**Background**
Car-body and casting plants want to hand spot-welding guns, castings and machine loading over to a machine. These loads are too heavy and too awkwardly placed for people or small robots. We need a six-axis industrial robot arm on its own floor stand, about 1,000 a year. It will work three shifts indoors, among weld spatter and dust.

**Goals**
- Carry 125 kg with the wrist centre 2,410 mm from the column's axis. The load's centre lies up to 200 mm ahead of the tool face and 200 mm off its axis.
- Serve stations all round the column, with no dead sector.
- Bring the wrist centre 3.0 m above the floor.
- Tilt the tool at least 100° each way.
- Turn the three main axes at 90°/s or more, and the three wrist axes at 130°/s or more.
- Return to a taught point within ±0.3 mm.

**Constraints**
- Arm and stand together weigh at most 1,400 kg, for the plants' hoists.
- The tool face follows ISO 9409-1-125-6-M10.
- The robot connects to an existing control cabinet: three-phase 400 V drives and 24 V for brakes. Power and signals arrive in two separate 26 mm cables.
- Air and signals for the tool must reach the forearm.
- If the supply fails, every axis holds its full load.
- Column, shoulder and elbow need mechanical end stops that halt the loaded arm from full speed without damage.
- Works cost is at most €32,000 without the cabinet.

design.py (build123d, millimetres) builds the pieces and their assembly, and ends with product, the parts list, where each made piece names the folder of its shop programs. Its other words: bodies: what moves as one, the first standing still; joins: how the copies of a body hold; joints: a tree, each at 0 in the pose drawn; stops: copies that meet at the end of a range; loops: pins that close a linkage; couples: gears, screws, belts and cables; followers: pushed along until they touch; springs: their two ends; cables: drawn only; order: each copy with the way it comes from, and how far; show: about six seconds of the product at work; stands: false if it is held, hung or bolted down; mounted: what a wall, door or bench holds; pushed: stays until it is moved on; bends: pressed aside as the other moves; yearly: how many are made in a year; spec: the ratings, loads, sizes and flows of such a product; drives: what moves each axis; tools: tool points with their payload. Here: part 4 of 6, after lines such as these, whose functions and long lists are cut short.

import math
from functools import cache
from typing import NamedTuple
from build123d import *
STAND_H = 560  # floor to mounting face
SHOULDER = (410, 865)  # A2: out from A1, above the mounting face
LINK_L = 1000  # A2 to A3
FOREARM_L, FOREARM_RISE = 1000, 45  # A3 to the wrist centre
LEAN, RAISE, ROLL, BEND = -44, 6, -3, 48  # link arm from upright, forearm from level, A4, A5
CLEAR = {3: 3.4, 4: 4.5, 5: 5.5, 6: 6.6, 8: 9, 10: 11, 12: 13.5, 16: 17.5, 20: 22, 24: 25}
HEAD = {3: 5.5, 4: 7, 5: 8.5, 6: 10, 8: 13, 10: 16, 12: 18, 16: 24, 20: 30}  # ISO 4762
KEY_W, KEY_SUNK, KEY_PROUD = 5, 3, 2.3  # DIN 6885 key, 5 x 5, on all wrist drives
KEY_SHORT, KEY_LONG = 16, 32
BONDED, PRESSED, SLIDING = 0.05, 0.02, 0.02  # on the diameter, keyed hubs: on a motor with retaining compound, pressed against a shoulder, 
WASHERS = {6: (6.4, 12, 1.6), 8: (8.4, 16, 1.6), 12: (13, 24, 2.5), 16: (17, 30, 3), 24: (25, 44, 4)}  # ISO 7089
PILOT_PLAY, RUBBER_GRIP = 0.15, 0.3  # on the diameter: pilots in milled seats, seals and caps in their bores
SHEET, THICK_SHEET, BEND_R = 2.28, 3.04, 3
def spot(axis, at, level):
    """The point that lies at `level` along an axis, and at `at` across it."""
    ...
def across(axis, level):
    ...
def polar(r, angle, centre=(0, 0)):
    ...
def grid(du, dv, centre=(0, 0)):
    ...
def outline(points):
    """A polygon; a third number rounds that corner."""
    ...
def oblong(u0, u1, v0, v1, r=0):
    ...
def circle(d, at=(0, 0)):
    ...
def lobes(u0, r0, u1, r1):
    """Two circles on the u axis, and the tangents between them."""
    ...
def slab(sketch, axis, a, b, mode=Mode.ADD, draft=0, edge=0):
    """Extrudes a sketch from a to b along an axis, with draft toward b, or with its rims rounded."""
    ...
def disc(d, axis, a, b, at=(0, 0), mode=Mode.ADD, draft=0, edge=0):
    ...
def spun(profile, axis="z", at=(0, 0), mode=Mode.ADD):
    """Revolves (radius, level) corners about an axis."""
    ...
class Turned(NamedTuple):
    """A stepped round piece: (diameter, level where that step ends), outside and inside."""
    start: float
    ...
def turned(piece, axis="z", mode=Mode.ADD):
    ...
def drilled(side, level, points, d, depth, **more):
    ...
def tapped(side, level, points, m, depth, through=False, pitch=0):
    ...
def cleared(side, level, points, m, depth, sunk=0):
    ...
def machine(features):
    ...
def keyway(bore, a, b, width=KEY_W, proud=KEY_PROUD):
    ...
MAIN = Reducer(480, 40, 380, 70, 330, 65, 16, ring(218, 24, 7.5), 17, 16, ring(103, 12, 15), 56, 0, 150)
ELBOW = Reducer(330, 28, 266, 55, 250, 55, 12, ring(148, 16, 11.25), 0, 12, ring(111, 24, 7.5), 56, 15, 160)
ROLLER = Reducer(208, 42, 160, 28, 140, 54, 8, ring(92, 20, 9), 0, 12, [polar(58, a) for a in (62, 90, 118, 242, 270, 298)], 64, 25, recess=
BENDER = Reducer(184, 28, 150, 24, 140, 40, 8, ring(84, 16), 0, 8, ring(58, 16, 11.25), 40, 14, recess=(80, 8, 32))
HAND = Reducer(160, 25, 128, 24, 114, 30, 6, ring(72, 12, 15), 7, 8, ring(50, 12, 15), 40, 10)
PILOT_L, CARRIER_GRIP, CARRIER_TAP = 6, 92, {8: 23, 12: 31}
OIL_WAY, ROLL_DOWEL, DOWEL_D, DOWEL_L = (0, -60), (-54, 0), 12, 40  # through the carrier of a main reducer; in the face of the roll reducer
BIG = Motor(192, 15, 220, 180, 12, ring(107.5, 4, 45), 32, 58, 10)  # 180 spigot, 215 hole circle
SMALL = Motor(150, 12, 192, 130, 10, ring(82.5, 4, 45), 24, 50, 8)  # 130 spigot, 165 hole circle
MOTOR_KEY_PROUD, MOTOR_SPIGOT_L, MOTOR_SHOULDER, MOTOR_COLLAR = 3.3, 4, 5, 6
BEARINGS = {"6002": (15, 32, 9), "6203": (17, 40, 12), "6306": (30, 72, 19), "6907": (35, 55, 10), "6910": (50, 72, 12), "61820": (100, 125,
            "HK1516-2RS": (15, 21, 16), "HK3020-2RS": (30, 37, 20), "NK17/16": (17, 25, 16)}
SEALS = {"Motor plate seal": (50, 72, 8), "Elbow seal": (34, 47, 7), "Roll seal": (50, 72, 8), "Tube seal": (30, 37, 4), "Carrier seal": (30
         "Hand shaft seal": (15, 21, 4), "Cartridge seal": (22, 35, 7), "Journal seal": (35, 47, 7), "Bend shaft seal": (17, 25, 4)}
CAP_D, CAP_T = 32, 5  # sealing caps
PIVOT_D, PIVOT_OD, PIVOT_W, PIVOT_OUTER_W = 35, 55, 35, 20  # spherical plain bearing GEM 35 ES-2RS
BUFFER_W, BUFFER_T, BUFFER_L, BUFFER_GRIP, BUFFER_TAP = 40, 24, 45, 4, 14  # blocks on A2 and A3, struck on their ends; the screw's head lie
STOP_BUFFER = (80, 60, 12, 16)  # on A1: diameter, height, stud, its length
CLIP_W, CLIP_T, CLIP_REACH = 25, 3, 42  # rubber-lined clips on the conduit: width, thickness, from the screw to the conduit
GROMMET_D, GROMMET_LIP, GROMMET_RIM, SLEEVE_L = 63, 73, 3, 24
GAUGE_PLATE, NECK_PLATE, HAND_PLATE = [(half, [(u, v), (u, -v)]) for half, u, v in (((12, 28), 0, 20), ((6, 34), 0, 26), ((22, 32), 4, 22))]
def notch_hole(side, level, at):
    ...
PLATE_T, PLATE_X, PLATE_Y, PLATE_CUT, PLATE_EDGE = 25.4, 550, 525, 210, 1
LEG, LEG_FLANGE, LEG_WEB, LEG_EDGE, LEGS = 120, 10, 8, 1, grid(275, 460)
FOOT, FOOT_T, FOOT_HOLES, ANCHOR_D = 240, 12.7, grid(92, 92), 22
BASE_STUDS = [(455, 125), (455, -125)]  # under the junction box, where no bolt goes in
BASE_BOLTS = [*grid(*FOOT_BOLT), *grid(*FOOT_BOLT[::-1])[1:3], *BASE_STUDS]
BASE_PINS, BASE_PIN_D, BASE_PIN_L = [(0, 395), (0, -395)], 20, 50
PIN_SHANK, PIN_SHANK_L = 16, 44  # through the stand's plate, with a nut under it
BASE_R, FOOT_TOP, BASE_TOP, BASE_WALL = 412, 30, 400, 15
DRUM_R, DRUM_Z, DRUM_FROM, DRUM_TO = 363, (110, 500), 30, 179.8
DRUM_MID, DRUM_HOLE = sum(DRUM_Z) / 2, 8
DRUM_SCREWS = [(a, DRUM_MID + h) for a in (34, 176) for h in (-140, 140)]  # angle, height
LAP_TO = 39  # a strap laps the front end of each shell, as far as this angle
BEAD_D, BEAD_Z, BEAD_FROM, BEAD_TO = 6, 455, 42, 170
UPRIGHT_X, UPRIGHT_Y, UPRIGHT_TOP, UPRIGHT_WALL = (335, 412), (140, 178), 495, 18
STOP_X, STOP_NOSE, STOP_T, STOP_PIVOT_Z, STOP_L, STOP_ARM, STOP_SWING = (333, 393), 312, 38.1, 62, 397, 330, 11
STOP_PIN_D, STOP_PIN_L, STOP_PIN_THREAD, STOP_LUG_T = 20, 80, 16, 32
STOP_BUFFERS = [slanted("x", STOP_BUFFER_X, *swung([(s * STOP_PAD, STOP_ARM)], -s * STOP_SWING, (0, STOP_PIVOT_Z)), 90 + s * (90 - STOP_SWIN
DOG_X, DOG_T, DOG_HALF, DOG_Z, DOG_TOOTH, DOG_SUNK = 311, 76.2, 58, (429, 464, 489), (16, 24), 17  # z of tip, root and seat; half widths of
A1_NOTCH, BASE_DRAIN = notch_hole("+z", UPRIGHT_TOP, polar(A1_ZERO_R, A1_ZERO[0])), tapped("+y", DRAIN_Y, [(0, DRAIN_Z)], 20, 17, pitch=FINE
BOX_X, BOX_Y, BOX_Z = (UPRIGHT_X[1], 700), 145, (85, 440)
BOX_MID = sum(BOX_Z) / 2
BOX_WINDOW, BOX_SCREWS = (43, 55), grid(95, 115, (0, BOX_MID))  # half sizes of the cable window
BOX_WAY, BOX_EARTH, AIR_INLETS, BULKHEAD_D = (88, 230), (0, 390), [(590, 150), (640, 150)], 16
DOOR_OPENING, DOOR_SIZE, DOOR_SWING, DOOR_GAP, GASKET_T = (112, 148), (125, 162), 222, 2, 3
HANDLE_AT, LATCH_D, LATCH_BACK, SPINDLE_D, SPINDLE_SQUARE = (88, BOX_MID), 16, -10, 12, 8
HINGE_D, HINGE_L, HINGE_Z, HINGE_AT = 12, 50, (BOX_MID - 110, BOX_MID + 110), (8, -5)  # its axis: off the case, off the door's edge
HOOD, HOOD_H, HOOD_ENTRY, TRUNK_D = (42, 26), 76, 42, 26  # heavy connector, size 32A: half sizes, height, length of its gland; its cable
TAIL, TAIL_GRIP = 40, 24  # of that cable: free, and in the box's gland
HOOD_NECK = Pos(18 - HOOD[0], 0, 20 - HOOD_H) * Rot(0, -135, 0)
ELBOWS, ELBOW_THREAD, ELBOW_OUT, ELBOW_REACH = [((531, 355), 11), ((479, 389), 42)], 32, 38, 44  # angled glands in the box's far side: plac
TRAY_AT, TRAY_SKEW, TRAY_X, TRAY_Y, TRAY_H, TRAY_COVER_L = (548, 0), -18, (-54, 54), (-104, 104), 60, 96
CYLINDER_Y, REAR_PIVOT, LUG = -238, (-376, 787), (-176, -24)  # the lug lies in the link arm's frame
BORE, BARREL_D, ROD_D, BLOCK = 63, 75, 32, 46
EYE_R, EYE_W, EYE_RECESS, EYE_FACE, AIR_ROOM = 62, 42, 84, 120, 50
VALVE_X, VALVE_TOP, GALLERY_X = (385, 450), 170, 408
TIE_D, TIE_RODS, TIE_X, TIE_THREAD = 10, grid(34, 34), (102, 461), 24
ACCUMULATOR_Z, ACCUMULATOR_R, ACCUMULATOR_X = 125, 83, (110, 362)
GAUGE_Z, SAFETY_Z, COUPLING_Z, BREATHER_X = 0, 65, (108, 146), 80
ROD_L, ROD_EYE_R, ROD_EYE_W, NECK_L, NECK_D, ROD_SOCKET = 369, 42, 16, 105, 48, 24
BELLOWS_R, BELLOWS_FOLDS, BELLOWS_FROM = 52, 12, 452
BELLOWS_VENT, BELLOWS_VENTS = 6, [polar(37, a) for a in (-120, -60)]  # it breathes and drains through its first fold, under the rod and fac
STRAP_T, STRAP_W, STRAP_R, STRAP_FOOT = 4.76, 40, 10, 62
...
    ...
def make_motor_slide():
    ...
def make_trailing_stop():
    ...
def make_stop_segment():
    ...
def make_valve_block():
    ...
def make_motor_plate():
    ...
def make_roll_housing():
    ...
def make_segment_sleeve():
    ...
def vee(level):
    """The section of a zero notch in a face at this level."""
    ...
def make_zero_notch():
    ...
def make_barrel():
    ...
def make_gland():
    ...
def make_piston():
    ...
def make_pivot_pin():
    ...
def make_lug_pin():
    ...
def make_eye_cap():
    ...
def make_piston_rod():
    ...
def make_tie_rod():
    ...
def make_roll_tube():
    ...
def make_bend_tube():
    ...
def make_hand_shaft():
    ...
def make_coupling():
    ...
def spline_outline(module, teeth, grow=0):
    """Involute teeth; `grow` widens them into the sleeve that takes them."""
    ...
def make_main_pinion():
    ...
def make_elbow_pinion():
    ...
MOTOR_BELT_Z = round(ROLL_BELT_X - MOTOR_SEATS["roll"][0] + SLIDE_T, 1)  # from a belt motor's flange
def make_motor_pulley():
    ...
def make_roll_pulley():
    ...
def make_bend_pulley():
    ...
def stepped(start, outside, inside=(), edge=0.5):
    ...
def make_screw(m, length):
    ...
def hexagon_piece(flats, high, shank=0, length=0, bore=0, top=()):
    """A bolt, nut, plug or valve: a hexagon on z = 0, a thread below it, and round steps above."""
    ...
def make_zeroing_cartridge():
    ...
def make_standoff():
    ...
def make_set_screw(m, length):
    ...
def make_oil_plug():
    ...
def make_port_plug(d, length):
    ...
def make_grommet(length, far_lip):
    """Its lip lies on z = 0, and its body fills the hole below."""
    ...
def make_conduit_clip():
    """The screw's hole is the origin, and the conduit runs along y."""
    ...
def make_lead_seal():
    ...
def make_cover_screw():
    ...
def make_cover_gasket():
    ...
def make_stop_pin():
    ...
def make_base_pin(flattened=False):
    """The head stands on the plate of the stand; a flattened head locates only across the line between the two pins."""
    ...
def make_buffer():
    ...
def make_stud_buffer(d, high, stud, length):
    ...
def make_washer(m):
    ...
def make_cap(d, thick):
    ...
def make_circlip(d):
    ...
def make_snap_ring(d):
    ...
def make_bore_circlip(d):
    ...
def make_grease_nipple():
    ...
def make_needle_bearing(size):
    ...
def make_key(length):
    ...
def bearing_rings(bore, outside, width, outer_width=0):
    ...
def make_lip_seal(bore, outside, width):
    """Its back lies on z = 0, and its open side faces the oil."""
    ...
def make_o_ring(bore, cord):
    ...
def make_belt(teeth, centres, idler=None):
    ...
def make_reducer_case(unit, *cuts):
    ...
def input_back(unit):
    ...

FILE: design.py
def make_reducer_carrier(unit):
    back, half, bore = input_back(unit), unit.carrier_d / 2, unit.input_d / 2 + 0.05
    r, nose = (unit.pilot_d - PILOT_PLAY) / 2, half - PILOT_PLAY / 2
    pilot = [(r, unit.out), (r, unit.out + PILOT_L - 1), (r - 1, unit.out + PILOT_L)] if unit.pilot_d else []
    with BuildPart() as carrier:
        spun([(bore, back), (half, back), (half, 4), (half + 3, 4), (half + 3, 16), (half, 16), (half, unit.out - 6), (nose, unit.out - 5), (nose, unit.out - 0.5), (nose - 0.5, unit.out), *pilot, (0, unit.out + PILOT_L * bool(pilot)),
              (0, unit.input_end + 2), (bore, unit.input_end + 2), (bore, back + 12.05), (bore + 2, back + 12.05), (bore + 2, back + 5.95), (bore, back + 5.95)])
        if unit.recess:
            wide, depth, narrow = unit.recess
            disc(wide, "z", unit.out - depth, unit.out, mode=Mode.SUBTRACT)
            disc(narrow, "z", 0, unit.out, mode=Mode.SUBTRACT)
        if unit is MAIN:
            machine([cleared("-z", back, unit.carrier_ring, unit.carrier_screw, unit.out - back, unit.out - back - CARRIER_GRIP)])
            disc(10, "z", back, unit.out + PILOT_L, OIL_WAY, Mode.SUBTRACT)
        else:
            machine([drilled("+z", unit.out, unit.carrier_ring, unit.carrier_screw, CARRIER_TAP[unit.carrier_screw])])
        if unit is ROLLER:
            machine([drilled("+z", unit.out, [ROLL_DOWEL], DOWEL_D, DOWEL_L / 2)])
        if unit is HAND:
            slab(Rot(0, 0, 90) * vee(half), "z", back, back + 12, Mode.SUBTRACT)
    return carrier.part


def make_reducer_input(unit):
    """It runs in the reducer's own bearings, and its shaft slides in on a spline or a key."""
    back = input_back(unit)
    start = HAND_BELT_Y - HAND_SEAT if unit is HAND else back
    with BuildPart() as sleeve:
        turned(Turned(start, [(unit.input_d, back + 6), (unit.input_d + 4, back + 12), (unit.input_d, unit.input_end)], edge=0.3))
        if unit.pilot_d:
            slab(spline_outline(SPLINE_M, SPLINE_Z, 0.1), "z", back, back + SPLINE_L + 2, Mode.SUBTRACT)
        else:
            bore, floor = (OUTER_D, 8) if unit is ROLLER else (INNER_D, unit.input_end)
            disc(bore + SLIDING, "z", start, floor, mode=Mode.SUBTRACT)
            disc(min(bore + SLIDING, TUBE_D + 4), "z", start, unit.input_end, mode=Mode.SUBTRACT)
            keyway(bore, start, floor)
    return sleeve.part


def motor_stack(motor):
    """Levels behind the flange: the ends of the rotor's magnets, the brake and the resolver."""
    return -22, 90 - motor.length, 45 - motor.length, 12 - motor.length


def motor_plugs(motor):
    """Where the power and the signal lead leave the case, toward +z."""
    return [Vector(side * motor.square / 6, motor.square / 2 + 16, 72 - motor.length) for side in (1, -1)]


def make_motor_case(motor):
    half, notch = motor.square / 2, abs(motor.holes[0][0]) - HEAD[motor.screw] / 2 - 2
    front, magnets, brake, resolver = motor_stack(motor)
    arm = [(half - 2, -notch, 3), (half - 2, notch, 3), (notch, notch, 6)]
    cross = outline([(*tuple(Vector(u, v).rotate(Axis.Z, turn))[:2], r) for turn in (0, 90, 180, 270) for u, v, r in arm])
    with BuildPart() as case:
        slab(pierced(centred((half, half), r=10), CLEAR[motor.screw], motor.holes), "z", -motor.flange_t, 0)
        turned(Turned(0, [(motor.spigot_d - PILOT_PLAY, MOTOR_SPIGOT_L)]))
        slab(cross, "z", 28 - motor.length, -motor.flange_t)
        spun([(0, 30 - motor.length), (half - 6, 30 - motor.length), (half - 10, -motor.length, 12), (0, -motor.length)])  # domed cover
        ribbed, lanes = motor.length - motor.flange_t - 56, [side * k * notch / 7 for side in (1, -1) for k in (2.2, 3.4, 4.6, 5.8)]
        with Locations((0, 0, -motor.flange_t - 10 - ribbed / 2)):  # cooling grooves, in two bands on each free side
            with Locations(*[(side * (half - 2), lane) for side in (1, -1) for lane in lanes]):
                Box(8, 4, ribbed, mode=Mode.SUBTRACT)
            with Locations(*[(lane, 2 - half) for lane in lanes]):
                Box(4, 8, ribbed, mode=Mode.SUBTRACT)
        slab(centred((notch, half + 1), r=6), "z", 26 - motor.length, 40 - motor.length)  # rear shield, and the heads of its screws
        for at in grid(notch - 8, half - 7):
            disc(11, "z", 19 - motor.length, 26 - motor.length, at)
        if motor is SMALL:  # lug of the shield's earth point
            slab(Pos(0, 16 - notch) * lobes(half - 26, 12, half - 9, 13), "z", -motor.length - 4, 30 - motor.length, edge=7)
        for p in motor_plugs(motor):  # angled sockets with their plugs
            slab(centred((13, 13), (p.X, p.Z - 30), 3), "y", half - 4, p.Y + 4)
            disc(24, "z", p.Z - 44, p.Z, (p.X, p.Y))
        r, gap = motor.shaft_d / 2 + 0.03, 0.26 * motor.square + 1
        spun([(0, MOTOR_SPIGOT_L), (r + MOTOR_COLLAR / 2, MOTOR_SPIGOT_L), (r + MOTOR_COLLAR / 2, front + 0.1), (gap, front + 0.1), (gap, magnets - 0.1), (r, magnets - 0.1), (r, magnets - 14),
              (gap + 8, magnets - 14), (gap + 8, brake), (gap - 6, brake), (gap - 6, resolver), (0, resolver)], mode=Mode.SUBTRACT)
    return case.part


def make_motor_rotor(motor):
    front, magnets, brake, resolver = motor_stack(motor)
    with BuildPart() as rotor:
        turned(Turned(resolver + 3, [(motor.shaft_d, magnets), (0.52 * motor.square, front), (motor.shaft_d + MOTOR_COLLAR, MOTOR_SHOULDER), (motor.shaft_d, motor.shaft_l)]))
        slab(oblong(0, motor.shaft_d / 2 + 3, 0.02 - motor.key_w / 2, motor.key_w / 2 - 0.02), "z", 14, motor.shaft_l - 8)
    return rotor.part


def make_motor_brake(motor):
    _, magnets, brake, _ = motor_stack(motor)
    return stepped(brake, [(0.52 * motor.square + 18, magnets - 14)], [(motor.shaft_d + 1, magnets - 14)])


def make_motor_resolver(motor):
    _, _, brake, resolver = motor_stack(motor)
    return stepped(resolver, [(0.52 * motor.square - 10, brake - 10)], [(motor.shaft_d + 1, brake - 10)])


def make_accumulator():
    (back, front), r = ACCUMULATOR_X, ACCUMULATOR_R
    with BuildPart() as shell:
        spun([(0, back - 13), (15, back - 13, 3), (15, back), (r, back + 4, 66), (r, front - 4, 52), (25, front), (25, VALVE_X[0]), (11, VALVE_X[0]), (11, VALVE_X[0] + 14), (0, VALVE_X[0] + 14)], "x")
        spun([(r - 1, back + 102), (r + 1, back + 105), (r + 1, back + 108), (r - 1, back + 111)], "x")  # welded seam
        spun([(0, back + 10), (r - 7, back + 11, 60), (r - 7, front - 11, 46), (5, front - 8), (5, VALVE_X[0] + 14), (0, VALVE_X[0] + 14)], "x", mode=Mode.SUBTRACT)
    return shell.part


def make_gauge():
    with BuildPart() as gauge:
        add(hexagon_piece(17, 8, 12, 12, top=[(62, 28), (67, 34)]))
        disc(58, "z", 31, 34, mode=Mode.SUBTRACT)
    return gauge.part


def make_gauge_dial():
    with BuildPart() as dial:
        disc(58, "z", 31, 32)
        slab(Rot(0, 0, 130) * outline([(-7, -1.5), (23, -0.4), (23, 0.4), (-7, 1.5)]), "z", 32, 33)
        disc(6, "z", 32, 33.5)
        with PolarLocations(24, 11, -45, 297):
            with Locations((0, 0, 32)):
                Box(5, 0.8, 0.6, mode=Mode.SUBTRACT)
    return dial.part


def make_bellows(length):
    """From its collar on the gland to its collar on the rod eye's neck; both are 3% under size."""
    step, gland, neck = (length - 24) / BELLOWS_FOLDS, 0.97 * 22, 0.97 * NECK_D / 2
    folds = [p for k in range(BELLOWS_FOLDS) for p in ((30, 12 + k * step), (BELLOWS_R, 12 + (k + 0.5) * step))]
    skin = [(25, 0), (25, 11), *folds, (30, length - 12), (27, length - 11), (27, length)]
    with BuildPart() as bellows:
        spun(skin + [(neck, length), (neck, length - 12.5), *[(r - 5, z + 1.5 * (k == 0)) for k, (r, z) in enumerate(folds)][::-1], (gland, 12.5), (gland, 0)])
        for vent in BELLOWS_VENTS:
            disc(BELLOWS_VENT, "z", 0, folds[1][1], vent, Mode.SUBTRACT)
        for r, start in ((25, 1), (27, length - 10)):  # band clips
            slab(circle(2 * r + 2) - circle(2 * r - 1), "z", start, start + 9)
            slab(oblong(-8, 8, -r - 8, 1 - r, 2), "z", start, start + 9)
    return bellows.part


def make_connector():
    """A heavy cable plug: its rim lies on z = 0, two inserts stand out of it, and its stiff tail leaves aslant."""
    long, wide = HOOD
    with BuildPart() as plug:
        slab(outline([(-long, -2), (-long, 34 - HOOD_H, 8), (34 - long, -HOOD_H, 8), (long - 3, -HOOD_H, 6), (long, -2)]), "y", -wide, wide, edge=3)
        slab(centred((long + 2, wide + 2), r=6), "z", -8, 0)
        add(HOOD_NECK * Pos(0, 0, 2) * hexagon_piece(38, 18, top=[(36, 32), (31, HOOD_ENTRY - 2)]))
        extrude(HOOD_NECK * circle(TRUNK_D), HOOD_ENTRY + TAIL + TAIL_GRIP)
        slab(centred((long - 2, wide - 2)), "z", -5, 0, Mode.SUBTRACT)
        for side in (1, -1):
            disc(7, "y", -wide - 7, wide + 7, (side * 23, -16))  # pegs for the latches
            slab(centred((long - 8, 10), (0, side * 12), 5), "z", -5, 8)
            with Locations((0, side * 12, 8)), GridLocations(7.5, 8, 8, 2):
                Hole(2, 8)
    return plug.part


def make_elbow_gland():
    """Its thread points down from z = 0, and its cable leaves along x."""
    with BuildPart() as gland:
        add(hexagon_piece(41, 8, ELBOW_THREAD, 13, top=[(38, ELBOW_OUT + 19)]))
        add(Pos(0, 0, ELBOW_OUT) * Rot(0, 90, 0) * stepped(0, [(34, 24), (40, ELBOW_REACH - 5), (32, ELBOW_REACH)], edge=1))
        disc(TRUNK_D + 1.5, "z", -13, ELBOW_OUT + 15, mode=Mode.SUBTRACT)
        disc(TRUNK_D + 1, "x", 0, ELBOW_REACH - 5, (0, ELBOW_OUT), Mode.SUBTRACT)
        disc(TRUNK_D - 0.04, "x", 0, ELBOW_REACH, (0, ELBOW_OUT), Mode.SUBTRACT)  # the jaws, which its cap nut closes
        for angle in (0, 60, 120):
            slab(Pos(0, ELBOW_OUT) * Rot(0, 0, angle) * oblong(-17, 17, -0.5, 0.5), "x", ELBOW_REACH - 5, ELBOW_REACH, Mode.SUBTRACT)
    return gland.part


def make_tie(d, loop):
    """A cable tie with a screw eye: the screw's hole is the origin, and `loop` the place of what it is drawn round."""
    reach = (loop.position - Vector(TIE_HEAD, 0, 2)).length
    with BuildPart() as tie:
        slab(pierced(lobes(0, 6, TIE_HEAD, 4), CLEAR[5], [(0, 0)]), "z", 0, TIE_EYE_T)
        extrude(loop * (circle(d + 2 * TIE_T) + oblong(-TIE_T, TIE_T, -reach, 0) - circle(d)), TIE_W / 2, both=True)
    return tie.part

def make_hinge_pin():
    with BuildPart() as half:
        turned(Turned(0, [(HINGE_D - 0.6, HINGE_L / 2), (6, HINGE_L - 8)]))
        slab(oblong(-HINGE_AT[0], 0, -2.5, 2.5), "z", 1, HINGE_L / 2 - 1)
    return half.part


def make_hinge_socket():
    start, edge, inner = HINGE_L / 2 + 0.05, -HINGE_AT[1], DOOR_GAP - HINGE_AT[0]
    with BuildPart() as half:
        turned(Turned(start, [(HINGE_D - 0.6, HINGE_L)]))
        slab(outline([(0, 0), (inner + SHEET, edge), (inner, edge), (inner, 0)]), "z", start + 1, HINGE_L - 1)
        disc(6.1, "z", start, HINGE_L - 7, mode=Mode.SUBTRACT)
    return half.part


def make_latch_housing():
    return stepped(LATCH_BACK, [(LATCH_D, SHEET), (26, SHEET + 5)], [(SPINDLE_D + 0.1, SHEET + 5)])


def make_handle():
    with BuildPart() as handle:
        turned(Turned(LATCH_BACK - 0.1, [(SPINDLE_D, SHEET + 5.05), (15, 42)]))
        disc(13, "y", 0, -85, (0, 34), edge=3)
        slab(centred((SPINDLE_SQUARE / 2,) * 2, r=1), "z", LATCH_BACK - 2, LATCH_BACK)
        disc(5, "z", LATCH_BACK - 2, LATCH_BACK + 8, mode=Mode.SUBTRACT)
    return handle.part


def make_latch_tongue():
    hub, tip = LATCH_BACK - 0.1, -DOOR_GAP - SHEET - 0.05
    with BuildPart() as tongue:
        slab(outline([(-9, hub - 4), (20, hub - 4), (20, tip - 3), (37, tip - 3), (37, tip), (17, tip), (17, hub), (-9, hub)]), "y", -9, 9)
        slab(centred((SPINDLE_SQUARE / 2 + 0.05,) * 2, r=1), "z", hub - 2, hub, Mode.SUBTRACT)
        disc(CLEAR[5], "z", hub - 4, hub, mode=Mode.SUBTRACT)
        for side in (1, -1):  # ramps draw the door onto its gasket
            slab(outline([(side * 3, tip), (side * 9, tip), (side * 9, tip - 1.6)]), "x", 17, 37, Mode.SUBTRACT)
    return tongue.part


def make_push_in(flats, shank, length):
    """A fitting that takes a 10 mm hose."""
    with BuildPart() as fitting:
        add(hexagon_piece(flats, 6, shank, length, top=[(16, 20)]))
        disc(10, "z", 4, 20, mode=Mode.SUBTRACT)
        disc(shank - 6, "z", -length, 4, mode=Mode.SUBTRACT)
    return fitting.part


def make_field_plug():
    with BuildPart() as plug:
        add(hexagon_piece(14, 6, 8, 12))
        disc(12, "z", 5, 12)
        add(Location((0, 0, 22), (90, 0, 0)) * stepped(-40, [(22, -24), (34, -8), (30, 8), (36, 22), (22, 40)], edge=1))
    return plug.part


# ---------------------------------------------------------------- where everything stands
X, Y, Z = Vector(1, 0, 0), Vector(0, 1, 0), Vector(0, 0, 1)


def facing(origin, z, x=None):
    z = Vector(z).normalized()
    return Location(Plane(Vector(origin), x_dir=x or (Y if abs(z.X) > 0.9 else X - z * z.X), z_dir=z))


def over(frame, holes, grip=0):
    """The places of the screws that go into these holes, through `grip` of metal."""
    return [frame * facing(p + holes.out * grip, holes.out) for p in holes.points]


def on(frame, points, level):
    return [frame * Pos(u, v, level) for u, v in points]


def keys_on(frame, d, seats):
    return [frame * facing((d / 2 - KEY_SUNK, 0, middle), X, Z) for middle, _ in seats]


def lifted(places, by):
    return [place * Pos(0, 0, by) for place in places]


def reversed_at(frame, level):
    return frame * facing((0, 0, level), -Z)


def clips_on(frame, shaft):
    return [frame * facing((0, 0, face), Z * side) for face, side in shaft.clips]


def radial(frame, holes, centre=(0, 0, 0)):
    """The place over a hole, with x pointing away from an axis."""
    arm = holes.points[0] - Vector(centre)
    return frame * facing(holes.points[0], holes.out, arm - holes.out * arm.dot(holes.out))


def flipped(frame, level):
    """A pulley with its flange away from the frame's origin."""
    return reversed_at(frame, level + PULLEY_W)


ROBOT = Pos(0, 0, STAND_H)
A2 = ROBOT * Pos(SHOULDER[0], 0, SHOULDER[1])
LINK = A2 * Rot(0, LEAN, 0)
FORE = LINK * Pos(0, 0, LINK_L) * Rot(0, -LEAN - RAISE, 0)
CENTRE = FORE * Pos(FOREARM_L, 0, FOREARM_RISE)
WRIST = CENTRE * Rot(ROLL, 0, 0)
SWING = WRIST * Rot(0, BEND, 0)
PULL = (LINK * Pos(LUG[0], CYLINDER_Y, LUG[1])).position - Vector(REAR_PIVOT[0], CYLINDER_Y, STAND_H + REAR_PIVOT[1])
SPAN = PULL.length
CYLINDER = ROBOT * Pos(REAR_PIVOT[0], CYLINDER_Y, REAR_PIVOT[1]) * Rot(0, -math.degrees(math.atan2(PULL.Z, PULL.X)), 0)
BORE_AXIS = CYLINDER * facing((0, 0, 0), X)
ROD_FROM = SPAN - NECK_L + ROD_SOCKET - ROD_L
PISTON_AT = BORE_AXIS * Pos(0, 0, ROD_FROM - PISTON.inside[1][1])
ROD_TRAVEL = [round(EYE_FACE - 5 - (ROD_FROM - PISTON.inside[1][1]), 2), round(VALVE_X[0] + 12 - (ROD_FROM + 10), 2)]
BELLOWS_L = SPAN - NECK_L + 12 - BELLOWS_FROM

# reducers: the case's place and the carrier's; motors and their plates
A1_UNIT = ROBOT * facing((0, 0, A1_SEAT), -Z)
A2_CASE, A2_CARRIER = A2 * facing((0, A2_SEAT, 0), -Y), LINK * facing((0, A2_SEAT, 0), -Y)
A3_CASE, A3_CARRIER = FORE * facing((0, ELBOW_SEAT, 0), -Y), LINK * facing((0, ELBOW_SEAT, LINK_L), -Y)
A4_CASE, A4_CARRIER = CENTRE * facing((ROLL_SEAT, 0, 0), X), WRIST * facing((ROLL_SEAT, 0, 0), X)
A5_CASE, A5_CARRIER = SWING * facing((0, BEND_SEAT, 0), -Y), WRIST * facing((0, BEND_SEAT, 0), -Y)
A6_UNIT = SWING * facing((HAND_SEAT, 0, 0), X)
MAIN_PLATES = [ROBOT * Pos(0, 0, A1_PLATE), A2 * facing((0, A2_PLATE, 0), Y)]
MAIN_MOTORS = [MAIN_PLATES[0] * facing((0, 0, MOTOR_PLATE.end), -Z, -Y), MAIN_PLATES[1] * facing((0, 0, MOTOR_PLATE.end), -Z, -Y), FORE * facing((0, A3_MOTOR_Y, 0), -Y)]
WRIST_MOTORS = [FORE * facing((x - SLIDE_T * (name != "hand"), 0, z), X, -Z) for name, (x, z) in MOTOR_SEATS.items()]
SLIDES = [WRIST_MOTORS[0] * Rot(0, 0, 180), WRIST_MOTORS[1]]
SLIDE_PLACES, JACKS = [p for place in SLIDES for p in over(place, drilled("-z", 0, SLIDE_SLOTS, 0, 0))], [p for place in SLIDES for p in over(place, JACK_HOLES)]
WRIST_MOTOR_SCREWS = [p for place in WRIST_MOTORS for p in over(place, drilled("-z", 0, SMALL.holes, 0, 0), SMALL.flange_t)]
MAIN_INPUTS = [motor * Pos(0, 0, TO_PLATE + MOTOR_PLATE.end) for motor in MAIN_MOTORS[:2]]
ELBOW_INPUT = MAIN_MOTORS[2] * Pos(0, 0, A3_MOTOR_Y - ELBOW_SEAT)

# the wrist's drive line: z runs along each shaft, and its keys lie on +x
HALF_TOOTH = Rot(0, 0, 180 / MITRE_Z)
ROLL_LINE = FORE * facing((0, 0, FOREARM_RISE), X)
TUBE_LINE = WRIST * facing((-FOREARM_L, 0, 0), X)
BEND_GEAR = WRIST * facing((STATIONS["bend"], 0, 0), X)
HAND_GEAR = WRIST * facing((STATIONS["hand"], 0, 0), -X)
HAND_ROTOR = TUBE_LINE * Pos(0, 0, MOTOR_SEATS["hand"][0])
CROSS = [WRIST * facing((STATIONS["bend"], 0, 0), Y), WRIST * facing((STATIONS["hand"], 0, 0), Y, -X), SWING * facing((0, 0, 0), X)]
SHAFTS = [place * HALF_TOOTH for place in CROSS]
CARTRIDGES = [CROSS[0] * Rot(0, 0, 45), CROSS[1], CROSS[2] * Rot(0, 0, 45)]
BEND_LINE = SWING * facing((0, 0, 0), Y)
STOP = ROBOT * Pos(0, 0, STOP_PIVOT_Z) * Rot(-STOP_SWING, 0, 0)
STOP_AXIS = ROBOT * facing((UPRIGHT_X[1] - STOP_PIN_L, 0, STOP_PIVOT_Z), X)
DOOR = ROBOT * across("x", BOX_X[1] + DOOR_GAP)
LATCH = DOOR * Pos(HANDLE_AT)
HINGES = [ROBOT * Pos(BOX_X[1] + HINGE_AT[0], HINGE_AT[1] - DOOR_SIZE[0], z - HINGE_L / 2) for z in HINGE_Z]
BOX_BACK = ROBOT * across("x", BOX_X[0])
BULKHEADS = [ROBOT * facing((x, BOX_Y, z), Y) for x, z in AIR_INLETS]
SLEEVES = [ROBOT * place for place in WAYS]
CLIPS = [frame * facing(hole.points[0], hole.out, loop) for frame, hole, loop in (
    (ROBOT, DECK_CLIP, Vector(polar(-1, DECK_CLIP_AT[1]))), (ROBOT, BRACKET_CLIP, spot("y", polar(1, BRACKET_SLOPE - 90), 0)), (LINK, LINK_CLIP, spot("y", polar(1, LINK_CLIP_SLANT), 0)))]
EARTHS = [BOX_BACK * Pos(*BOX_EARTH, SHEET), *over(ROBOT, COLUMN_EARTH), *over(LINK, LINK_EARTH), *over(FORE, FOREARM_EARTH)]
IDLERS = [WRIST * facing((x, y, z), Y, spot("y", polar(-1, turn), 0)) for (x, z), y, turn in zip(IDLER_SCREWS, (HAND_BELT_Y, BEND_BELT_Y), IDLER_TURNS)]
COVER, CLAMP = WRIST * Pos(0, COVER_Y, 0), FORE * CLAMP_FRAME
GUARDS = [FORE * Pos(MOTOR_SEATS["bend"][0], 0, GUARD_RIMS[0]), FORE * Pos(MOTOR_SEATS["roll"][0], 0, GUARD_RIMS[1]) * Rot(180, 0, 0)]
SHELLS = [ROBOT * Pos(0, 0, DRUM_MID), ROBOT * Pos(0, 0, DRUM_MID) * Rot(180, 0, 0)]
TRAY = ROBOT * Pos(*TRAY_AT, BOX_Z[1] + SHEET) * Rot(0, 0, TRAY_SKEW)
GLANDS = [ROBOT * facing(spot("y", place, BOX_Y), Y, spot("y", polar(1, angle), 0)) for place, angle in ELBOWS]
CONNECTORS = [gland * facing((ELBOW_REACH + TAIL + HOOD_ENTRY, 0, ELBOW_OUT), -X, -Y) * Rot(0, 0, twist) * HOOD_NECK.inverse() for gland, twist in zip(GLANDS, (-10, 0))]  # for power and for signals
BOARD = ROBOT * across("y", BOARD_WALL_Y - STANDOFF_L) * Pos(BOARD_AT)
SEGMENT = A2_CASE * Pos(0, 0, MAIN.flange_t + SEGMENT_LIFT)
BUFFERS = [frame * facing(hole.points[0], hole.out, flat) for frame, holes, flat in ((SEGMENT, SEGMENT_BUFFERS, Z), (FORE, ELBOW_BUFFERS, Y)) for hole in holes]
A1_BUFFERS, A5_BUFFERS = [over(ROBOT, hole)[0] for hole in STOP_BUFFERS], [WRIST, WRIST * Rot(180, 0, 0)]
PIVOTS = [CYLINDER * facing((x, -PIVOT_W / 2, 0), Y) for x in (0, SPAN)]
LUG_PLACE = PIVOTS[1] * Pos(0, 0, LUG_HEAD - CYLINDER_Y + PIVOT_W / 2)
GAUGES = [*over(ROBOT, A1_GAUGE), radial(LINK, A2_GAUGE), *over(FORE, A3_GAUGE), *over(WRIST, A4_GAUGE), *over(WRIST, A5_GAUGE), *over(SWING, A6_GAUGE)]
A4_NOTCH, A5_NOTCH = notch_hole("+z", ROLLER.flange_t, A4_ZERO), notch_hole("+z", BENDER.flange_t, polar(A5_ZERO_R, A5_ZERO))
A6_FEELER = drilled("-x", -HAND.spigot_d / 2, [(0, A6_ZERO[0] - HAND_SEAT)], CLEAR[6], 10)
NOTCHES = [radial(ROBOT, A1_NOTCH), radial(ROBOT, A2_NOTCH, spot("y", SHOULDER, 0)), radial(LINK, A3_NOTCH, (0, 0, LINK_L)), radial(A4_CASE, A4_NOTCH), radial(A5_CASE, A5_NOTCH)]
SMALL_PLATES = [(GAUGES[1], GAUGE_PLATE), (GAUGES[5], GAUGE_PLATE), (SWING * facing(spot("y", HAND_PLATE_AT, HAND_FLAT_Y), Y), HAND_PLATE), (WRIST * facing(spot("y", NECK_PLATE_AT, COVER_Y), Y), NECK_PLATE)]
SHOULDER_PLUGS = [over(ROBOT, plug)[0] for plug in COLUMN_PLUGS]
PLUGS = [*[over(FORE, plug)[0] for plug in FOREARM_PLUGS], CYLINDER * Pos(GALLERY_X, 0, VALVE_TOP), *over(ROBOT, BASE_DRAIN)]
PORT_PLUGS = [p for frame, cuts in (*[(place, PLATE_PORTS) for place in MAIN_PLATES], (ROLL_LINE, ROLL_PORTS), (WRIST, WRIST_PORTS), (SWING, SWING_PORTS)) for cut in cuts if cut.pitch for p in over(frame, cut)]
PORT_PLUGS += on(A2_CARRIER, [OIL_WAY], MAIN.out + PILOT_L)
CAPS = [*[FORE * facing((x, CASE_Y - CAP_T - 1, z), Y) for x, z in BELT_WINDOWS], WRIST * facing((THROAT_X - CAP_T - 1, 0, 0), X), A5_CARRIER * Pos(0, 0, BENDER.out - BENDER.recess[1] - CAP_T)]
NIPPLES = [*over(CYLINDER, REAR_NIPPLE), *over(CYLINDER * Pos(SPAN, 0, 0), ROD_NIPPLE)]
ELBOW_PLACES, BODY_PLACES = on(A3_CARRIER, ELBOW.carrier_ring, ELBOW_SEAT - HEAD_Y[1] - SPOT_FACE), on(A4_CARRIER, ROLLER.carrier_ring, ROLLER.out + BODY_GRIP)
CHEEK_PLACES = on(A5_CARRIER, BENDER.carrier_ring, BEND_SEAT - CHEEK_SEAT)
TIES = [ROLL_LINE * facing(hole.points[0], hole.out, -Z) for hole in TIE_HOLES]
TIE_LOOPS = [Pos(TIE_HEAD, 0, 2) * Rot(0, lean, 0) * facing((0, 0, reach), X) for lean, reach in ((24, 47), (0, 16))]
HOSE_FITTING, AIR_COUPLING_L, AIR_WAIST = over(ROLL_LINE, HOSE_PARK)[0], 88, (14, 18)  # the tie lies in the coupling's waist: diameter, place
AIR_COUPLING = reversed_at(TIES[0] * TIE_LOOPS[0], AIR_WAIST[1])
PLATE_BAR = LINK * across("y", LINK_IN) * Pos(BAR_AT) * Rot(0, 0, BAR_SLANT)
FIELD_PLUG = FORE * facing(FIELD_PLUG_AT.points[0], FIELD_PLUG_AT.out, spot("y", polar(1, 70), 0))  # it points forward and 20 degrees down
PORT = {z: CYLINDER * facing((GALLERY_X, -BLOCK, z), -Y) for z in (GAUGE_Z, SAFETY_Z, *COUPLING_Z)}
DRUM_PLACES = [ROBOT * facing((*polar(DRUM_R + SHEET * (1 + (a < LAP_TO)), s * a), z), polar(1, s * a)) for s in (1, -1) for a, z in DRUM_SCREWS]


def each(places, piece):
    return [place * piece for place in places]


if __name__ == "__main__":
    rings = {name: bearing_rings(*sizes) for name, sizes in BEARINGS.items() if name.isdigit()}
    pivot_rings = bearing_rings(PIVOT_D, PIVOT_OD, PIVOT_W, PIVOT_OUTER_W)
    cartridge_bearings = [shaft * Pos(0, 0, z) for shaft in SHAFTS for z in (CARTRIDGE.start, CARTRIDGE_FAR)]
    journal_bearings = [BEND_LINE * Pos(0, 0, z) for z in (JOURNAL.start, JOURNAL_FAR)]
    assembly = Compound(children=[
        ROBOT * make_stand_plate(),  # Stand plate-1
        *each(on(Pos(), LEGS, FOOT_T), make_leg_web()),  # Leg web
        *each(on(Pos(), [(x, y + side * (LEG - LEG_FLANGE) / 2) for x, y in LEGS for side in (1, -1)], FOOT_T), make_leg_flange()),  # Leg flange
        *each(on(Pos(), LEGS, 0), make_stand_foot()),  # Stand foot
        ROBOT * Pos(BASE_PINS[1]) * make_base_pin(),  # Base pin-1
        ROBOT * Pos(BASE_PINS[0]) * make_base_pin(flattened=True),  # Sword pin-1
        *each([ROBOT * facing((x, y, -PLATE_T), -Z) for x, y in BASE_PINS], hexagon_piece(24, 14.8, bore=PIN_SHANK)),  # Pin nut
        ROBOT * make_base(),  # Base-1
        *each(on(ROBOT, BASE_BOLTS, FOOT_TOP), make_washer(24)),  # Base washer
        *each(on(ROBOT, BASE_BOLTS[:-2], FOOT_TOP + WASHERS[24][2]), hexagon_piece(36, 15, 24, 60)),  # Base bolt
        *each(on(ROBOT, BASE_STUDS, FOOT_TOP + 27), stepped(-80, [(24, 0)], edge=1)),  # Base stud
        *each(on(ROBOT, BASE_STUDS, FOOT_TOP + WASHERS[24][2]), hexagon_piece(36, 21.5, bore=24)),  # Base nut
        *each(SHELLS, make_drum_shell()),  # Drum shell
        *each(SHELLS, make_drum_strap()),  # Drum strap
        *each([ROBOT * Pos(0, 0, BEAD_Z) * Rot(0, 0, a) for a in (BEAD_FROM, -BEAD_TO)], make_drum_bead()),  # Drum bead
        *each(DRUM_PLACES, make_washer(6)),  # Drum washer
        *each(lifted(DRUM_PLACES, WASHERS[6][2]), make_screw(6, 12)),  # Drum screw
        STOP * across("y", STOP_T / 2) * make_trailing_stop(),  # Trailing stop-1
        STOP_AXIS * make_stop_pin(),  # Stop pin-1
        *each(A1_BUFFERS, make_stud_buffer(*STOP_BUFFER)),  # Stop buffer
        *each(BUFFERS, make_buffer()),  # Buffer
        *each(lifted(BUFFERS, BUFFER_GRIP), make_screw(6, 16)),  # Buffer screw
        ROBOT * across("x", DOG_X - DOG_T / 2) * make_stop_dog(),  # Stop dog-1
        *each(over(ROBOT, DOG_HOLES, DOG_Z[2] - DOG_Z[1] - DOG_SUNK), make_screw(16, 40)),  # Stop screw
        ROBOT * make_box_case(),  # Box case-1
        ROBOT * across("y", BOX_Y) * make_box_side(),  # Box side-1
        ROBOT * Pos(0, 0, BOX_Z[0] - SHEET) * make_box_floor(),  # Box floor-1
        ROBOT * Pos(0, 0, BOX_Z[1]) * make_box_lid(),  # Box lid-1
        BOX_BACK * make_box_back(),  # Box back-1
        *each(on(BOX_BACK, BOX_SCREWS, SHEET), make_screw(8, 20)),  # Box screw
        *each(EARTHS, make_screw(6, 12)),  # Earth screw
        BOX_BACK * Pos(*BOX_WAY, SHEET) * make_grommet(SHEET, True),  # Grommet-1
        *each(SLEEVES, make_grommet(SLEEVE_L, False)),  # Cable sleeve
        *each(CLIPS, make_conduit_clip()),  # Conduit clip
        *each(lifted(CLIPS, CLIP_T), make_screw(8, 12)),  # Clip screw
        ROBOT * facing(spot("y", SIDE_WAY, REAR_BOX_Y), Y) * make_lead_seal(),  # Lead seal-1
        *each(BULKHEADS, make_push_in(22, BULKHEAD_D, 16)),  # Air bulkhead
        *each([place * facing((0, 0, -SHEET), -Z) for place in BULKHEADS], hexagon_piece(24, 8, bore=BULKHEAD_D)),  # Bulkhead nut
        ROBOT * across("x", BOX_X[1]) * Pos(0, BOX_MID) * plate(centred([v - 3 for v in DOOR_SIZE]) - centred(DOOR_OPENING, r=8), GASKET_T),  # Door gasket-1
        DOOR * make_box_door(),  # Box door-1
        *each(HINGES, make_hinge_pin()),  # Hinge pin
        *each(HINGES, make_hinge_socket()),  # Hinge socket
        LATCH * make_latch_housing(),  # Latch housing-1
        LATCH * facing((0, 0, 0), -Z) * hexagon_piece(24, 8, bore=LATCH_D),  # Latch nut-1
        LATCH * make_handle(),  # Door handle-1
        LATCH * make_latch_tongue(),  # Latch tongue-1
        LATCH * facing((0, 0, LATCH_BACK - 4.1), -Z) * make_screw(5, 10),  # Tongue screw-1
        TRAY * make_plug_tray(),  # Plug tray-1
        *each([TRAY * across("x", x) for x in (TRAY_X[0] - SHEET, TRAY_X[1])], make_tray_end()),  # Tray end
        TRAY * Pos(0, 0, TRAY_H) * make_tray_cover(),  # Tray cover-1
        CONNECTORS[0] * make_connector(),  # Power connector-1
        CONNECTORS[1] * make_connector(),  # Signal connector-1
        *each(GLANDS, make_elbow_gland()),  # Cable gland
        *each([place * facing((0, 0, -SHEET), -Z) for place in GLANDS], hexagon_piece(36, 5, bore=ELBOW_THREAD)),  # Gland nut

        ROBOT * make_column(),  # Column-1
        *each([A1_UNIT, A2_CASE], make_reducer_case(MAIN)),  # Main reducer case
        *each([A1_UNIT, A2_CARRIER], make_reducer_carrier(MAIN)),  # Main reducer carrier

        *each(MAIN_INPUTS, make_reducer_input(MAIN)),  # Main reducer input
        *each(on(A1_UNIT, MAIN.case_ring, MAIN.flange_t - MAIN.sunk), make_screw(16, 50)),  # Column case screw
        *each(on(A2_CASE, [p for p in MAIN.case_ring if p not in SEGMENT_SCREWS], MAIN.flange_t - MAIN.sunk), make_screw(16, 50)),  # Shoulder case screw
        *each(on(A2_CASE, SEGMENT_SCREWS, MAIN.flange_t - MAIN.sunk), make_segment_sleeve()),  # Segment sleeve
        SEGMENT * make_stop_segment(),  # Stop segment-1
        *each(on(SEGMENT, SEGMENT_SCREWS, SEGMENT_T - SEGMENT_SUNK), make_screw(16, 75)),  # Segment screw
        *each(over(ROBOT, tapped("+z", BASE_TOP, MAIN.carrier_ring, 16, 0), CARRIER_GRIP), make_screw(16, 120)),  # Base carrier screw
        *each(over(LINK, tapped("+y", HUB_Y[0], MAIN.carrier_ring, 16, 0), CARRIER_GRIP), make_screw(16, 120)),  # Link carrier screw
        *each(MAIN_PLATES, make_motor_plate()),  # Motor plate
        *each([place * facing((0, 0, 22), -Z) for place in MAIN_PLATES], make_lip_seal(*SEALS["Motor plate seal"])),  # Motor plate seal
        *each(PORT_PLUGS, make_port_plug(10, 8)),  # Port plug
        *each([p for place in MAIN_PLATES for p in on(place, PLATE_SCREWS, MOTOR_PLATE.end)], make_screw(10, 45)),  # Motor plate screw
        *each(MAIN_MOTORS, make_motor_case(BIG)),  # Main motor
        *each(MAIN_MOTORS, make_motor_rotor(BIG)),  # Main rotor
        *each(MAIN_MOTORS, make_motor_brake(BIG)),  # Main brake
        *each(MAIN_MOTORS, make_motor_resolver(BIG)),  # Main resolver
        *each([p for place in MAIN_MOTORS for p in over(place, drilled("-z", 0, BIG.holes, 0, 0), BIG.flange_t)], make_screw(12, 35)),  # Main motor screw
        *each([place * Pos(0, 0, PINION_GAP) for place in MAIN_MOTORS[:2]], make_main_pinion()),  # Main pinion
        *each([over(place * Pos(0, 0, PINION_GAP), PINION_LOCK, -1)[0] for place in MAIN_MOTORS], make_set_screw(6, 8)),  # Pinion set screw
        ROBOT * across("y", LAND_Y) * make_cover_gasket(),  # Cover gasket-1
        ROBOT * across("y", LAND_Y - COVER_SHOULDER[1] + THICK_SHEET) * make_column_cover(),  # Column cover-1
        *each(over(ROBOT, COVER_HOLES), make_cover_screw()),  # Column cover screw
        *each(on(BOARD, BOARD_HOLES, -STANDOFF_L), make_standoff()),  # Standoff
        BOARD * make_board(),  # Resolver board-1
        *each(on(BOARD, BOARD_HOLES, BOARD_T), make_screw(3, 6)),  # Board screw
        *each(PLUGS, make_oil_plug()),  # Oil plug
        *each(SHOULDER_PLUGS, make_port_plug(20, 10)),  # Shoulder plug
        *each(GAUGES, make_zeroing_cartridge()),  # Zeroing cartridge
        *each(NOTCHES, make_zero_notch()),  # Zero notch
        *each([place for place, _ in SMALL_PLATES[:2]], make_gauge_plate()),  # Gauge plate
        SMALL_PLATES[2][0] * make_hand_plate(),  # Hand plate-1
        SMALL_PLATES[3][0] * make_neck_plate(),  # Neck plate-1
        *each([p for place, (_, holes) in SMALL_PLATES for p in on(place, holes, SHEET)], make_screw(4, 8)),  # Plate screw

        LINK * make_link_arm(),  # Link arm-1
        LINK * across("y", LINK_OUT + WINDOW_SUNK) * Pos(0, WINDOW_Z) * make_window_plate(),  # Window plate-1
        LINK * across("y", LINK_IN + THICK_SHEET) * make_cable_plate(),  # Cable plate-1
        *each(over(LINK, tapped("+y", LINK_IN, GUIDE_SCREWS, 6, 0), THICK_SHEET), make_screw(6, 16)),  # Cable plate screw
        PLATE_BAR * make_plate_bar(),  # Plate bar-1
        *each(over(PLATE_BAR, BAR_CUTS[0], THICK_SHEET), make_screw(5, 10)),  # Bar screw
        *each(ELBOW_PLACES, make_washer(12)),  # Elbow washer
        *each(lifted(ELBOW_PLACES, WASHERS[12][2]), make_screw(12, 60)),  # Elbow screw

        CYLINDER * make_rear_eye(),  # Rear eye-1
        BORE_AXIS * make_barrel(),  # Barrel-1
        BORE_AXIS * Pos(0, 0, 390) * make_o_ring(70, 3),  # Barrel seal-1
        CYLINDER * make_valve_block(),  # Valve block-1
        BORE_AXIS * make_gland(),  # Gland-1
        BORE_AXIS * Pos(0, 0, 426) * make_o_ring(51, 3),  # Gland seal-1
        BORE_AXIS * facing((0, 0, 435), -Z) * make_lip_seal(ROD_D, 42, 8),  # Rod seal-1
        *each(on(BORE_AXIS, TIE_RODS, 0), make_tie_rod()),  # Tie rod
        *each(on(BORE_AXIS, TIE_RODS, VALVE_X[1]), hexagon_piece(16, 8.4, bore=TIE_D)),  # Tie nut
        PISTON_AT * make_piston(),  # Piston-1
        PISTON_AT * Pos(0, 0, 24) * make_lip_seal(53, BORE, 8),  # Piston seal-1
        PISTON_AT * facing((0, 0, PISTON.inside[0][1]), -Z) * stepped(0, [(28, BONDED_SEAL_T)], [(20.7, BONDED_SEAL_T)], 0),  # Bonded seal-1
        PISTON_AT * facing((0, 0, PISTON.inside[0][1] - BONDED_SEAL_T), -Z) * make_screw(20, 40),  # Piston screw-1
        BORE_AXIS * Pos(0, 0, ROD_FROM) * make_piston_rod(),  # Piston rod-1
        BORE_AXIS * Pos(0, 0, ROD_FROM + ROD_L + 30) * stepped(-60, [(20, 0)]),  # Rod stud-1
        CYLINDER * Pos(SPAN, 0, 0) * make_rod_eye(),  # Rod eye-1
        over(CYLINDER * Pos(SPAN, 0, 0), ROD_LOCK)[0] * make_set_screw(6, 8),  # Rod set screw-1
        BORE_AXIS * Pos(0, 0, BELLOWS_FROM) * make_bellows(BELLOWS_L),  # Bellows-1
        CYLINDER * Pos(0, 0, ACCUMULATOR_Z) * make_accumulator(),  # Accumulator-1
        CYLINDER * make_strap(),  # Accumulator strap-1
        *each([CYLINDER * Pos(STRAP_FOOT, 0, BLOCK + STRAP_T), CYLINDER * facing((VALVE_X[1] + STRAP_T, 0, ACCUMULATOR_Z), X)], make_screw(8, 16)),  # Strap screw
        PORT[GAUGE_Z] * make_gauge(),  # Gauge-1
        PORT[GAUGE_Z] * make_gauge_dial(),  # Gauge dial-1
        PORT[SAFETY_Z] * hexagon_piece(32, 14, 20, 14, top=[(34, 36), (28, 52), (19, 60), (12, 68)]),  # Safety valve-1
        *each([PORT[z] for z in COUPLING_Z], hexagon_piece(19, 8, 12, 12, top=[(14, 16), (18, 30)])),  # Test coupling
        CYLINDER * facing((BREATHER_X, -BLOCK, 0), -Y) * hexagon_piece(32, 10, 20, 14, top=[(24, 13)]),  # Breather-1
        *each(PIVOTS, pivot_rings[0]),  # Pivot inner ring
        *each(PIVOTS, pivot_rings[1]),  # Pivot outer ring
        *each([reversed_at(place, (PIVOT_W - PIVOT_OUTER_W) / 2) for place in PIVOTS], make_bore_circlip(PIVOT_OD)),  # Pivot circlip
        PIVOTS[0] * make_pivot_pin(),  # Pivot pin-1
        PIVOTS[0] * facing((0, 0, PIVOT_PIN.inside[0][1]), -Z) * make_screw(16, 110),  # Pivot screw-1
        LUG_PLACE * make_lug_pin(),  # Lug pin-1
        reversed_at(LUG_PLACE, LUG_PIN.start) * make_washer(16),  # Lug washer-1
        reversed_at(LUG_PLACE, LUG_PIN.start - WASHERS[16][2]) * hexagon_piece(24, 10, 16, 100),  # Lug screw-1
        CYLINDER * facing((0, -EYE_W, 0), Y) * make_eye_cap(),  # Eye cap-1
        *each(NIPPLES, make_grease_nipple()),  # Grease nipple

        FORE * make_forearm(),  # Forearm-1
        A3_CASE * make_reducer_case(ELBOW),  # Elbow reducer case-1
        A3_CARRIER * make_reducer_carrier(ELBOW),  # Elbow reducer carrier-1
        ELBOW_INPUT * make_reducer_input(ELBOW),  # Elbow reducer input-1
        *each(on(A3_CASE, ELBOW.case_ring, ELBOW.flange_t), make_screw(12, 50)),  # Elbow case screw
        FORE * facing((0, ELBOW_SEAL_Y, 0), -Y) * make_lip_seal(*SEALS["Elbow seal"]),  # Elbow seal-1
        MAIN_MOTORS[2] * Pos(0, 0, PINION_GAP) * make_elbow_pinion(),  # Elbow pinion-1
        *each(WRIST_MOTORS, make_motor_case(SMALL)),  # Wrist motor
        *each([*WRIST_MOTORS[:2], HAND_ROTOR], make_motor_rotor(SMALL)),  # Wrist rotor
        *each(WRIST_MOTORS, make_motor_brake(SMALL)),  # Wrist brake
        *each(WRIST_MOTORS, make_motor_resolver(SMALL)),  # Wrist resolver
        *each(WRIST_MOTOR_SCREWS[8:], make_screw(10, 30)),  # Wrist motor screw
        *each(WRIST_MOTOR_SCREWS[:8], make_screw(10, 20)),  # Belt motor screw
        *each(SLIDES, make_motor_slide()),  # Motor slide
        *each(SLIDE_PLACES, make_washer(8)),  # Slide washer
        *each(lifted(SLIDE_PLACES, WASHERS[8][2]), make_screw(8, 25)),  # Slide screw
        *each(lifted(JACKS, MOTOR_PITCH - MOTOR_BOSS - SLIDE[0] - JACK_HEAD), hexagon_piece(8, JACK_HEAD, 5, 30)),  # Jack screw
        *each(JACKS, hexagon_piece(8, 4.7, bore=5)),  # Jack nut
        *each(CAPS, make_cap(CAP_D, CAP_T)),  # Sealing cap
        *each(lifted(WRIST_MOTORS[:2], MOTOR_BELT_Z), make_motor_pulley()),  # Motor pulley
        flipped(ROLL_LINE, ROLL_BELT_X) * make_roll_pulley(),  # Roll pulley-1
        flipped(TUBE_LINE, BEND_BELT_X) * make_bend_pulley(),  # Bend pulley-1
        *each([FORE * facing((x + BELT_EDGE, 0, FOREARM_RISE), X, up) for x, up in ((ROLL_BELT_X, -Z), (BEND_BELT_X, Z))], make_belt(REAR_TEETH, MOTOR_PITCH)),  # Motor belt
        TUBE_LINE * Pos(0, 0, COUPLING_X) * make_coupling(),  # Coupling-1
        ROLL_LINE * make_roll_tube(),  # Roll tube-1
        TUBE_LINE * make_bend_tube(),  # Bend tube-1
        TUBE_LINE * make_hand_shaft(),  # Hand shaft-1
        ROLL_LINE * Pos(0, 0, REAR_BEARING_X) * rings["6910"][0],  # Roll tube inner ring-1
        ROLL_LINE * Pos(0, 0, REAR_BEARING_X) * rings["6910"][1],  # Roll tube outer ring-1
        reversed_at(ROLL_LINE, REAR_BEARING_X) * make_bore_circlip(72),  # Forearm circlip-1
        *each(clips_on(ROLL_LINE, ROLL_SHAFT), make_snap_ring(OUTER_D)),  # Roll tube circlip
        *each(clips_on(TUBE_LINE, BEND_TUBE), make_snap_ring(TUBE_D)),  # Bend tube circlip
        *each(clips_on(TUBE_LINE, HAND_SHAFT), make_circlip(HAND_D)),  # Hand shaft circlip
        ROLL_LINE * Pos(0, 0, ROLL_BELT_X + SEAT_L - BEARINGS["HK3020-2RS"][2]) * make_needle_bearing("HK3020-2RS"),  # Tube bearing-1
        ROLL_LINE * Pos(0, 0, ROLL_SHAFT.seats[1][0]) * make_lip_seal(*SEALS["Tube seal"]),  # Tube seal-1
        *each([TUBE_LINE * Pos(0, 0, z) for z in (BEND_TUBE.start + SEAT_L - BEARINGS["HK1516-2RS"][2], BEND_TUBE.end - SEAT_L)], make_needle_bearing("HK1516-2RS")),  # Shaft bearing
        TUBE_LINE * Pos(0, 0, BEND_TUBE.end - SEALS["Hand shaft seal"][2]) * make_lip_seal(*SEALS["Hand shaft seal"]),  # Hand shaft seal-1
        TUBE_LINE * Pos(0, 0, STEADY_X) * stepped(0, [(BEND_TUBE.bore - BONDED, BUSH_L)], [(HAND_D + 0.1, BUSH_L)], 0.3),  # Steady bush-1
        TUBE_LINE * Pos(0, 0, FOREARM_L + THROAT_BEARING_X) * rings["6002"][0],  # Hand shaft inner ring-1
        TUBE_LINE * Pos(0, 0, FOREARM_L + THROAT_BEARING_X) * rings["6002"][1],  # Hand shaft outer ring-1
        clips_on(TUBE_LINE, HAND_SHAFT)[-1] * Rot(0, 0, 180) * make_bore_circlip(CAP_D),  # Throat circlip-1
        *each([*keys_on(ROLL_LINE, OUTER_D, ROLL_SHAFT.keys), *keys_on(TUBE_LINE, TUBE_D, BEND_TUBE.keys), *keys_on(TUBE_LINE, HAND_D, HAND_SHAFT.keys)], make_key(KEY_SHORT)),  # Drive key
        *each(GUARDS, make_motor_guard()),  # Motor guard
        *each([p for place in GUARDS for p in over(place, GUARD_CUTS[-1], GUARD_GRIP)], make_screw(8, 80)),  # Guard screw
        FORE * RAIL_FRAME * make_rail(),  # Equipment rail-1
        *each(on(FORE * RAIL_FRAME, [(x, 0) for x in RAIL_SCREWS], THICK_SHEET), make_screw(10, 20)),  # Rail screw
        *each(over(FORE * RAIL_FRAME, RAIL_CUTS[0], 12), make_screw(6, 25)),  # Rail stud
        *each([place * facing((0, 0, 0), -Z) for place in over(FORE * RAIL_FRAME, RAIL_CUTS[0], -THICK_SHEET)], hexagon_piece(10, 5.2, bore=6)),  # Stud nut
        CLAMP * make_conduit_clamp(),  # Conduit clamp-1
        *each(over(FORE, CLAMP_HOLES, CLAMP_GRIP), make_screw(8, 35)),  # Clamp screw
        FIELD_PLUG * make_field_plug(),  # Field plug-1
        AIR_COUPLING * stepped(0, [(14, 6), (19, AIR_WAIST[1] - 2.5), (AIR_WAIST[0], AIR_WAIST[1] + 2.5), (19, 30), (15, 36), (18, 68), (14, AIR_COUPLING_L)], [(10, AIR_COUPLING_L)]),  # Air coupling-1
        TIES[0] * make_tie(AIR_WAIST[0], TIE_LOOPS[0]),  # Coupling tie-1
        TIES[1] * make_tie(20, TIE_LOOPS[1]),  # Hose tie-1
        *each(lifted(TIES, TIE_EYE_T), make_screw(5, 12)),  # Tie screw
        HOSE_FITTING * make_push_in(17, 10, 8),  # Hose fitting-1

        ROLL_LINE * make_roll_housing(),  # Roll housing-1
        ROLL_LINE * Pos(0, 0, ROLL_HOUSING.start) * make_lip_seal(*SEALS["Roll seal"]),  # Roll seal-1
        A4_CASE * make_reducer_case(ROLLER, A4_NOTCH),  # Roll reducer case-1
        A4_CARRIER * make_reducer_carrier(ROLLER),  # Roll reducer carrier-1
        A4_CASE * make_reducer_input(ROLLER),  # Roll reducer input-1
        *each(on(A4_CASE, ROLLER.case_ring, ROLLER.flange_t), make_screw(8, 150)),  # Roll case screw
        A4_CARRIER * Pos(0, 0, ROLLER.out - ROLLER.recess[1]) * make_lip_seal(*SEALS["Carrier seal"]),  # Carrier seal-1
        A4_CARRIER * Pos(*ROLL_DOWEL, ROLLER.out - DOWEL_L / 2) * stepped(0, [(DOWEL_D, DOWEL_L)], edge=1),  # Wrist dowel-1
        WRIST * make_wrist_body(),  # Wrist body-1
        *each(BODY_PLACES, make_washer(12)),  # Wrist body washer
        *each(lifted(BODY_PLACES, WASHERS[12][2]), make_screw(12, 160)),  # Wrist body screw
        TUBE_LINE * Pos(0, 0, TUBE_BEARING_X) * rings["6306"][0],  # Bend tube inner ring-1
        TUBE_LINE * Pos(0, 0, TUBE_BEARING_X) * rings["6306"][1],  # Bend tube outer ring-1
        TUBE_LINE * Pos(0, 0, FOREARM_L + ROLL_FACE) * stepped(0, [(71.8, 1)], [(56, 1)], 0),  # Bearing shim-1
        WRIST * facing((NECK_CAP_X, NECK_CAP_Y + 9, 0), -Y) * make_cap(NECK_CAP_D, 8),  # Neck cap-1
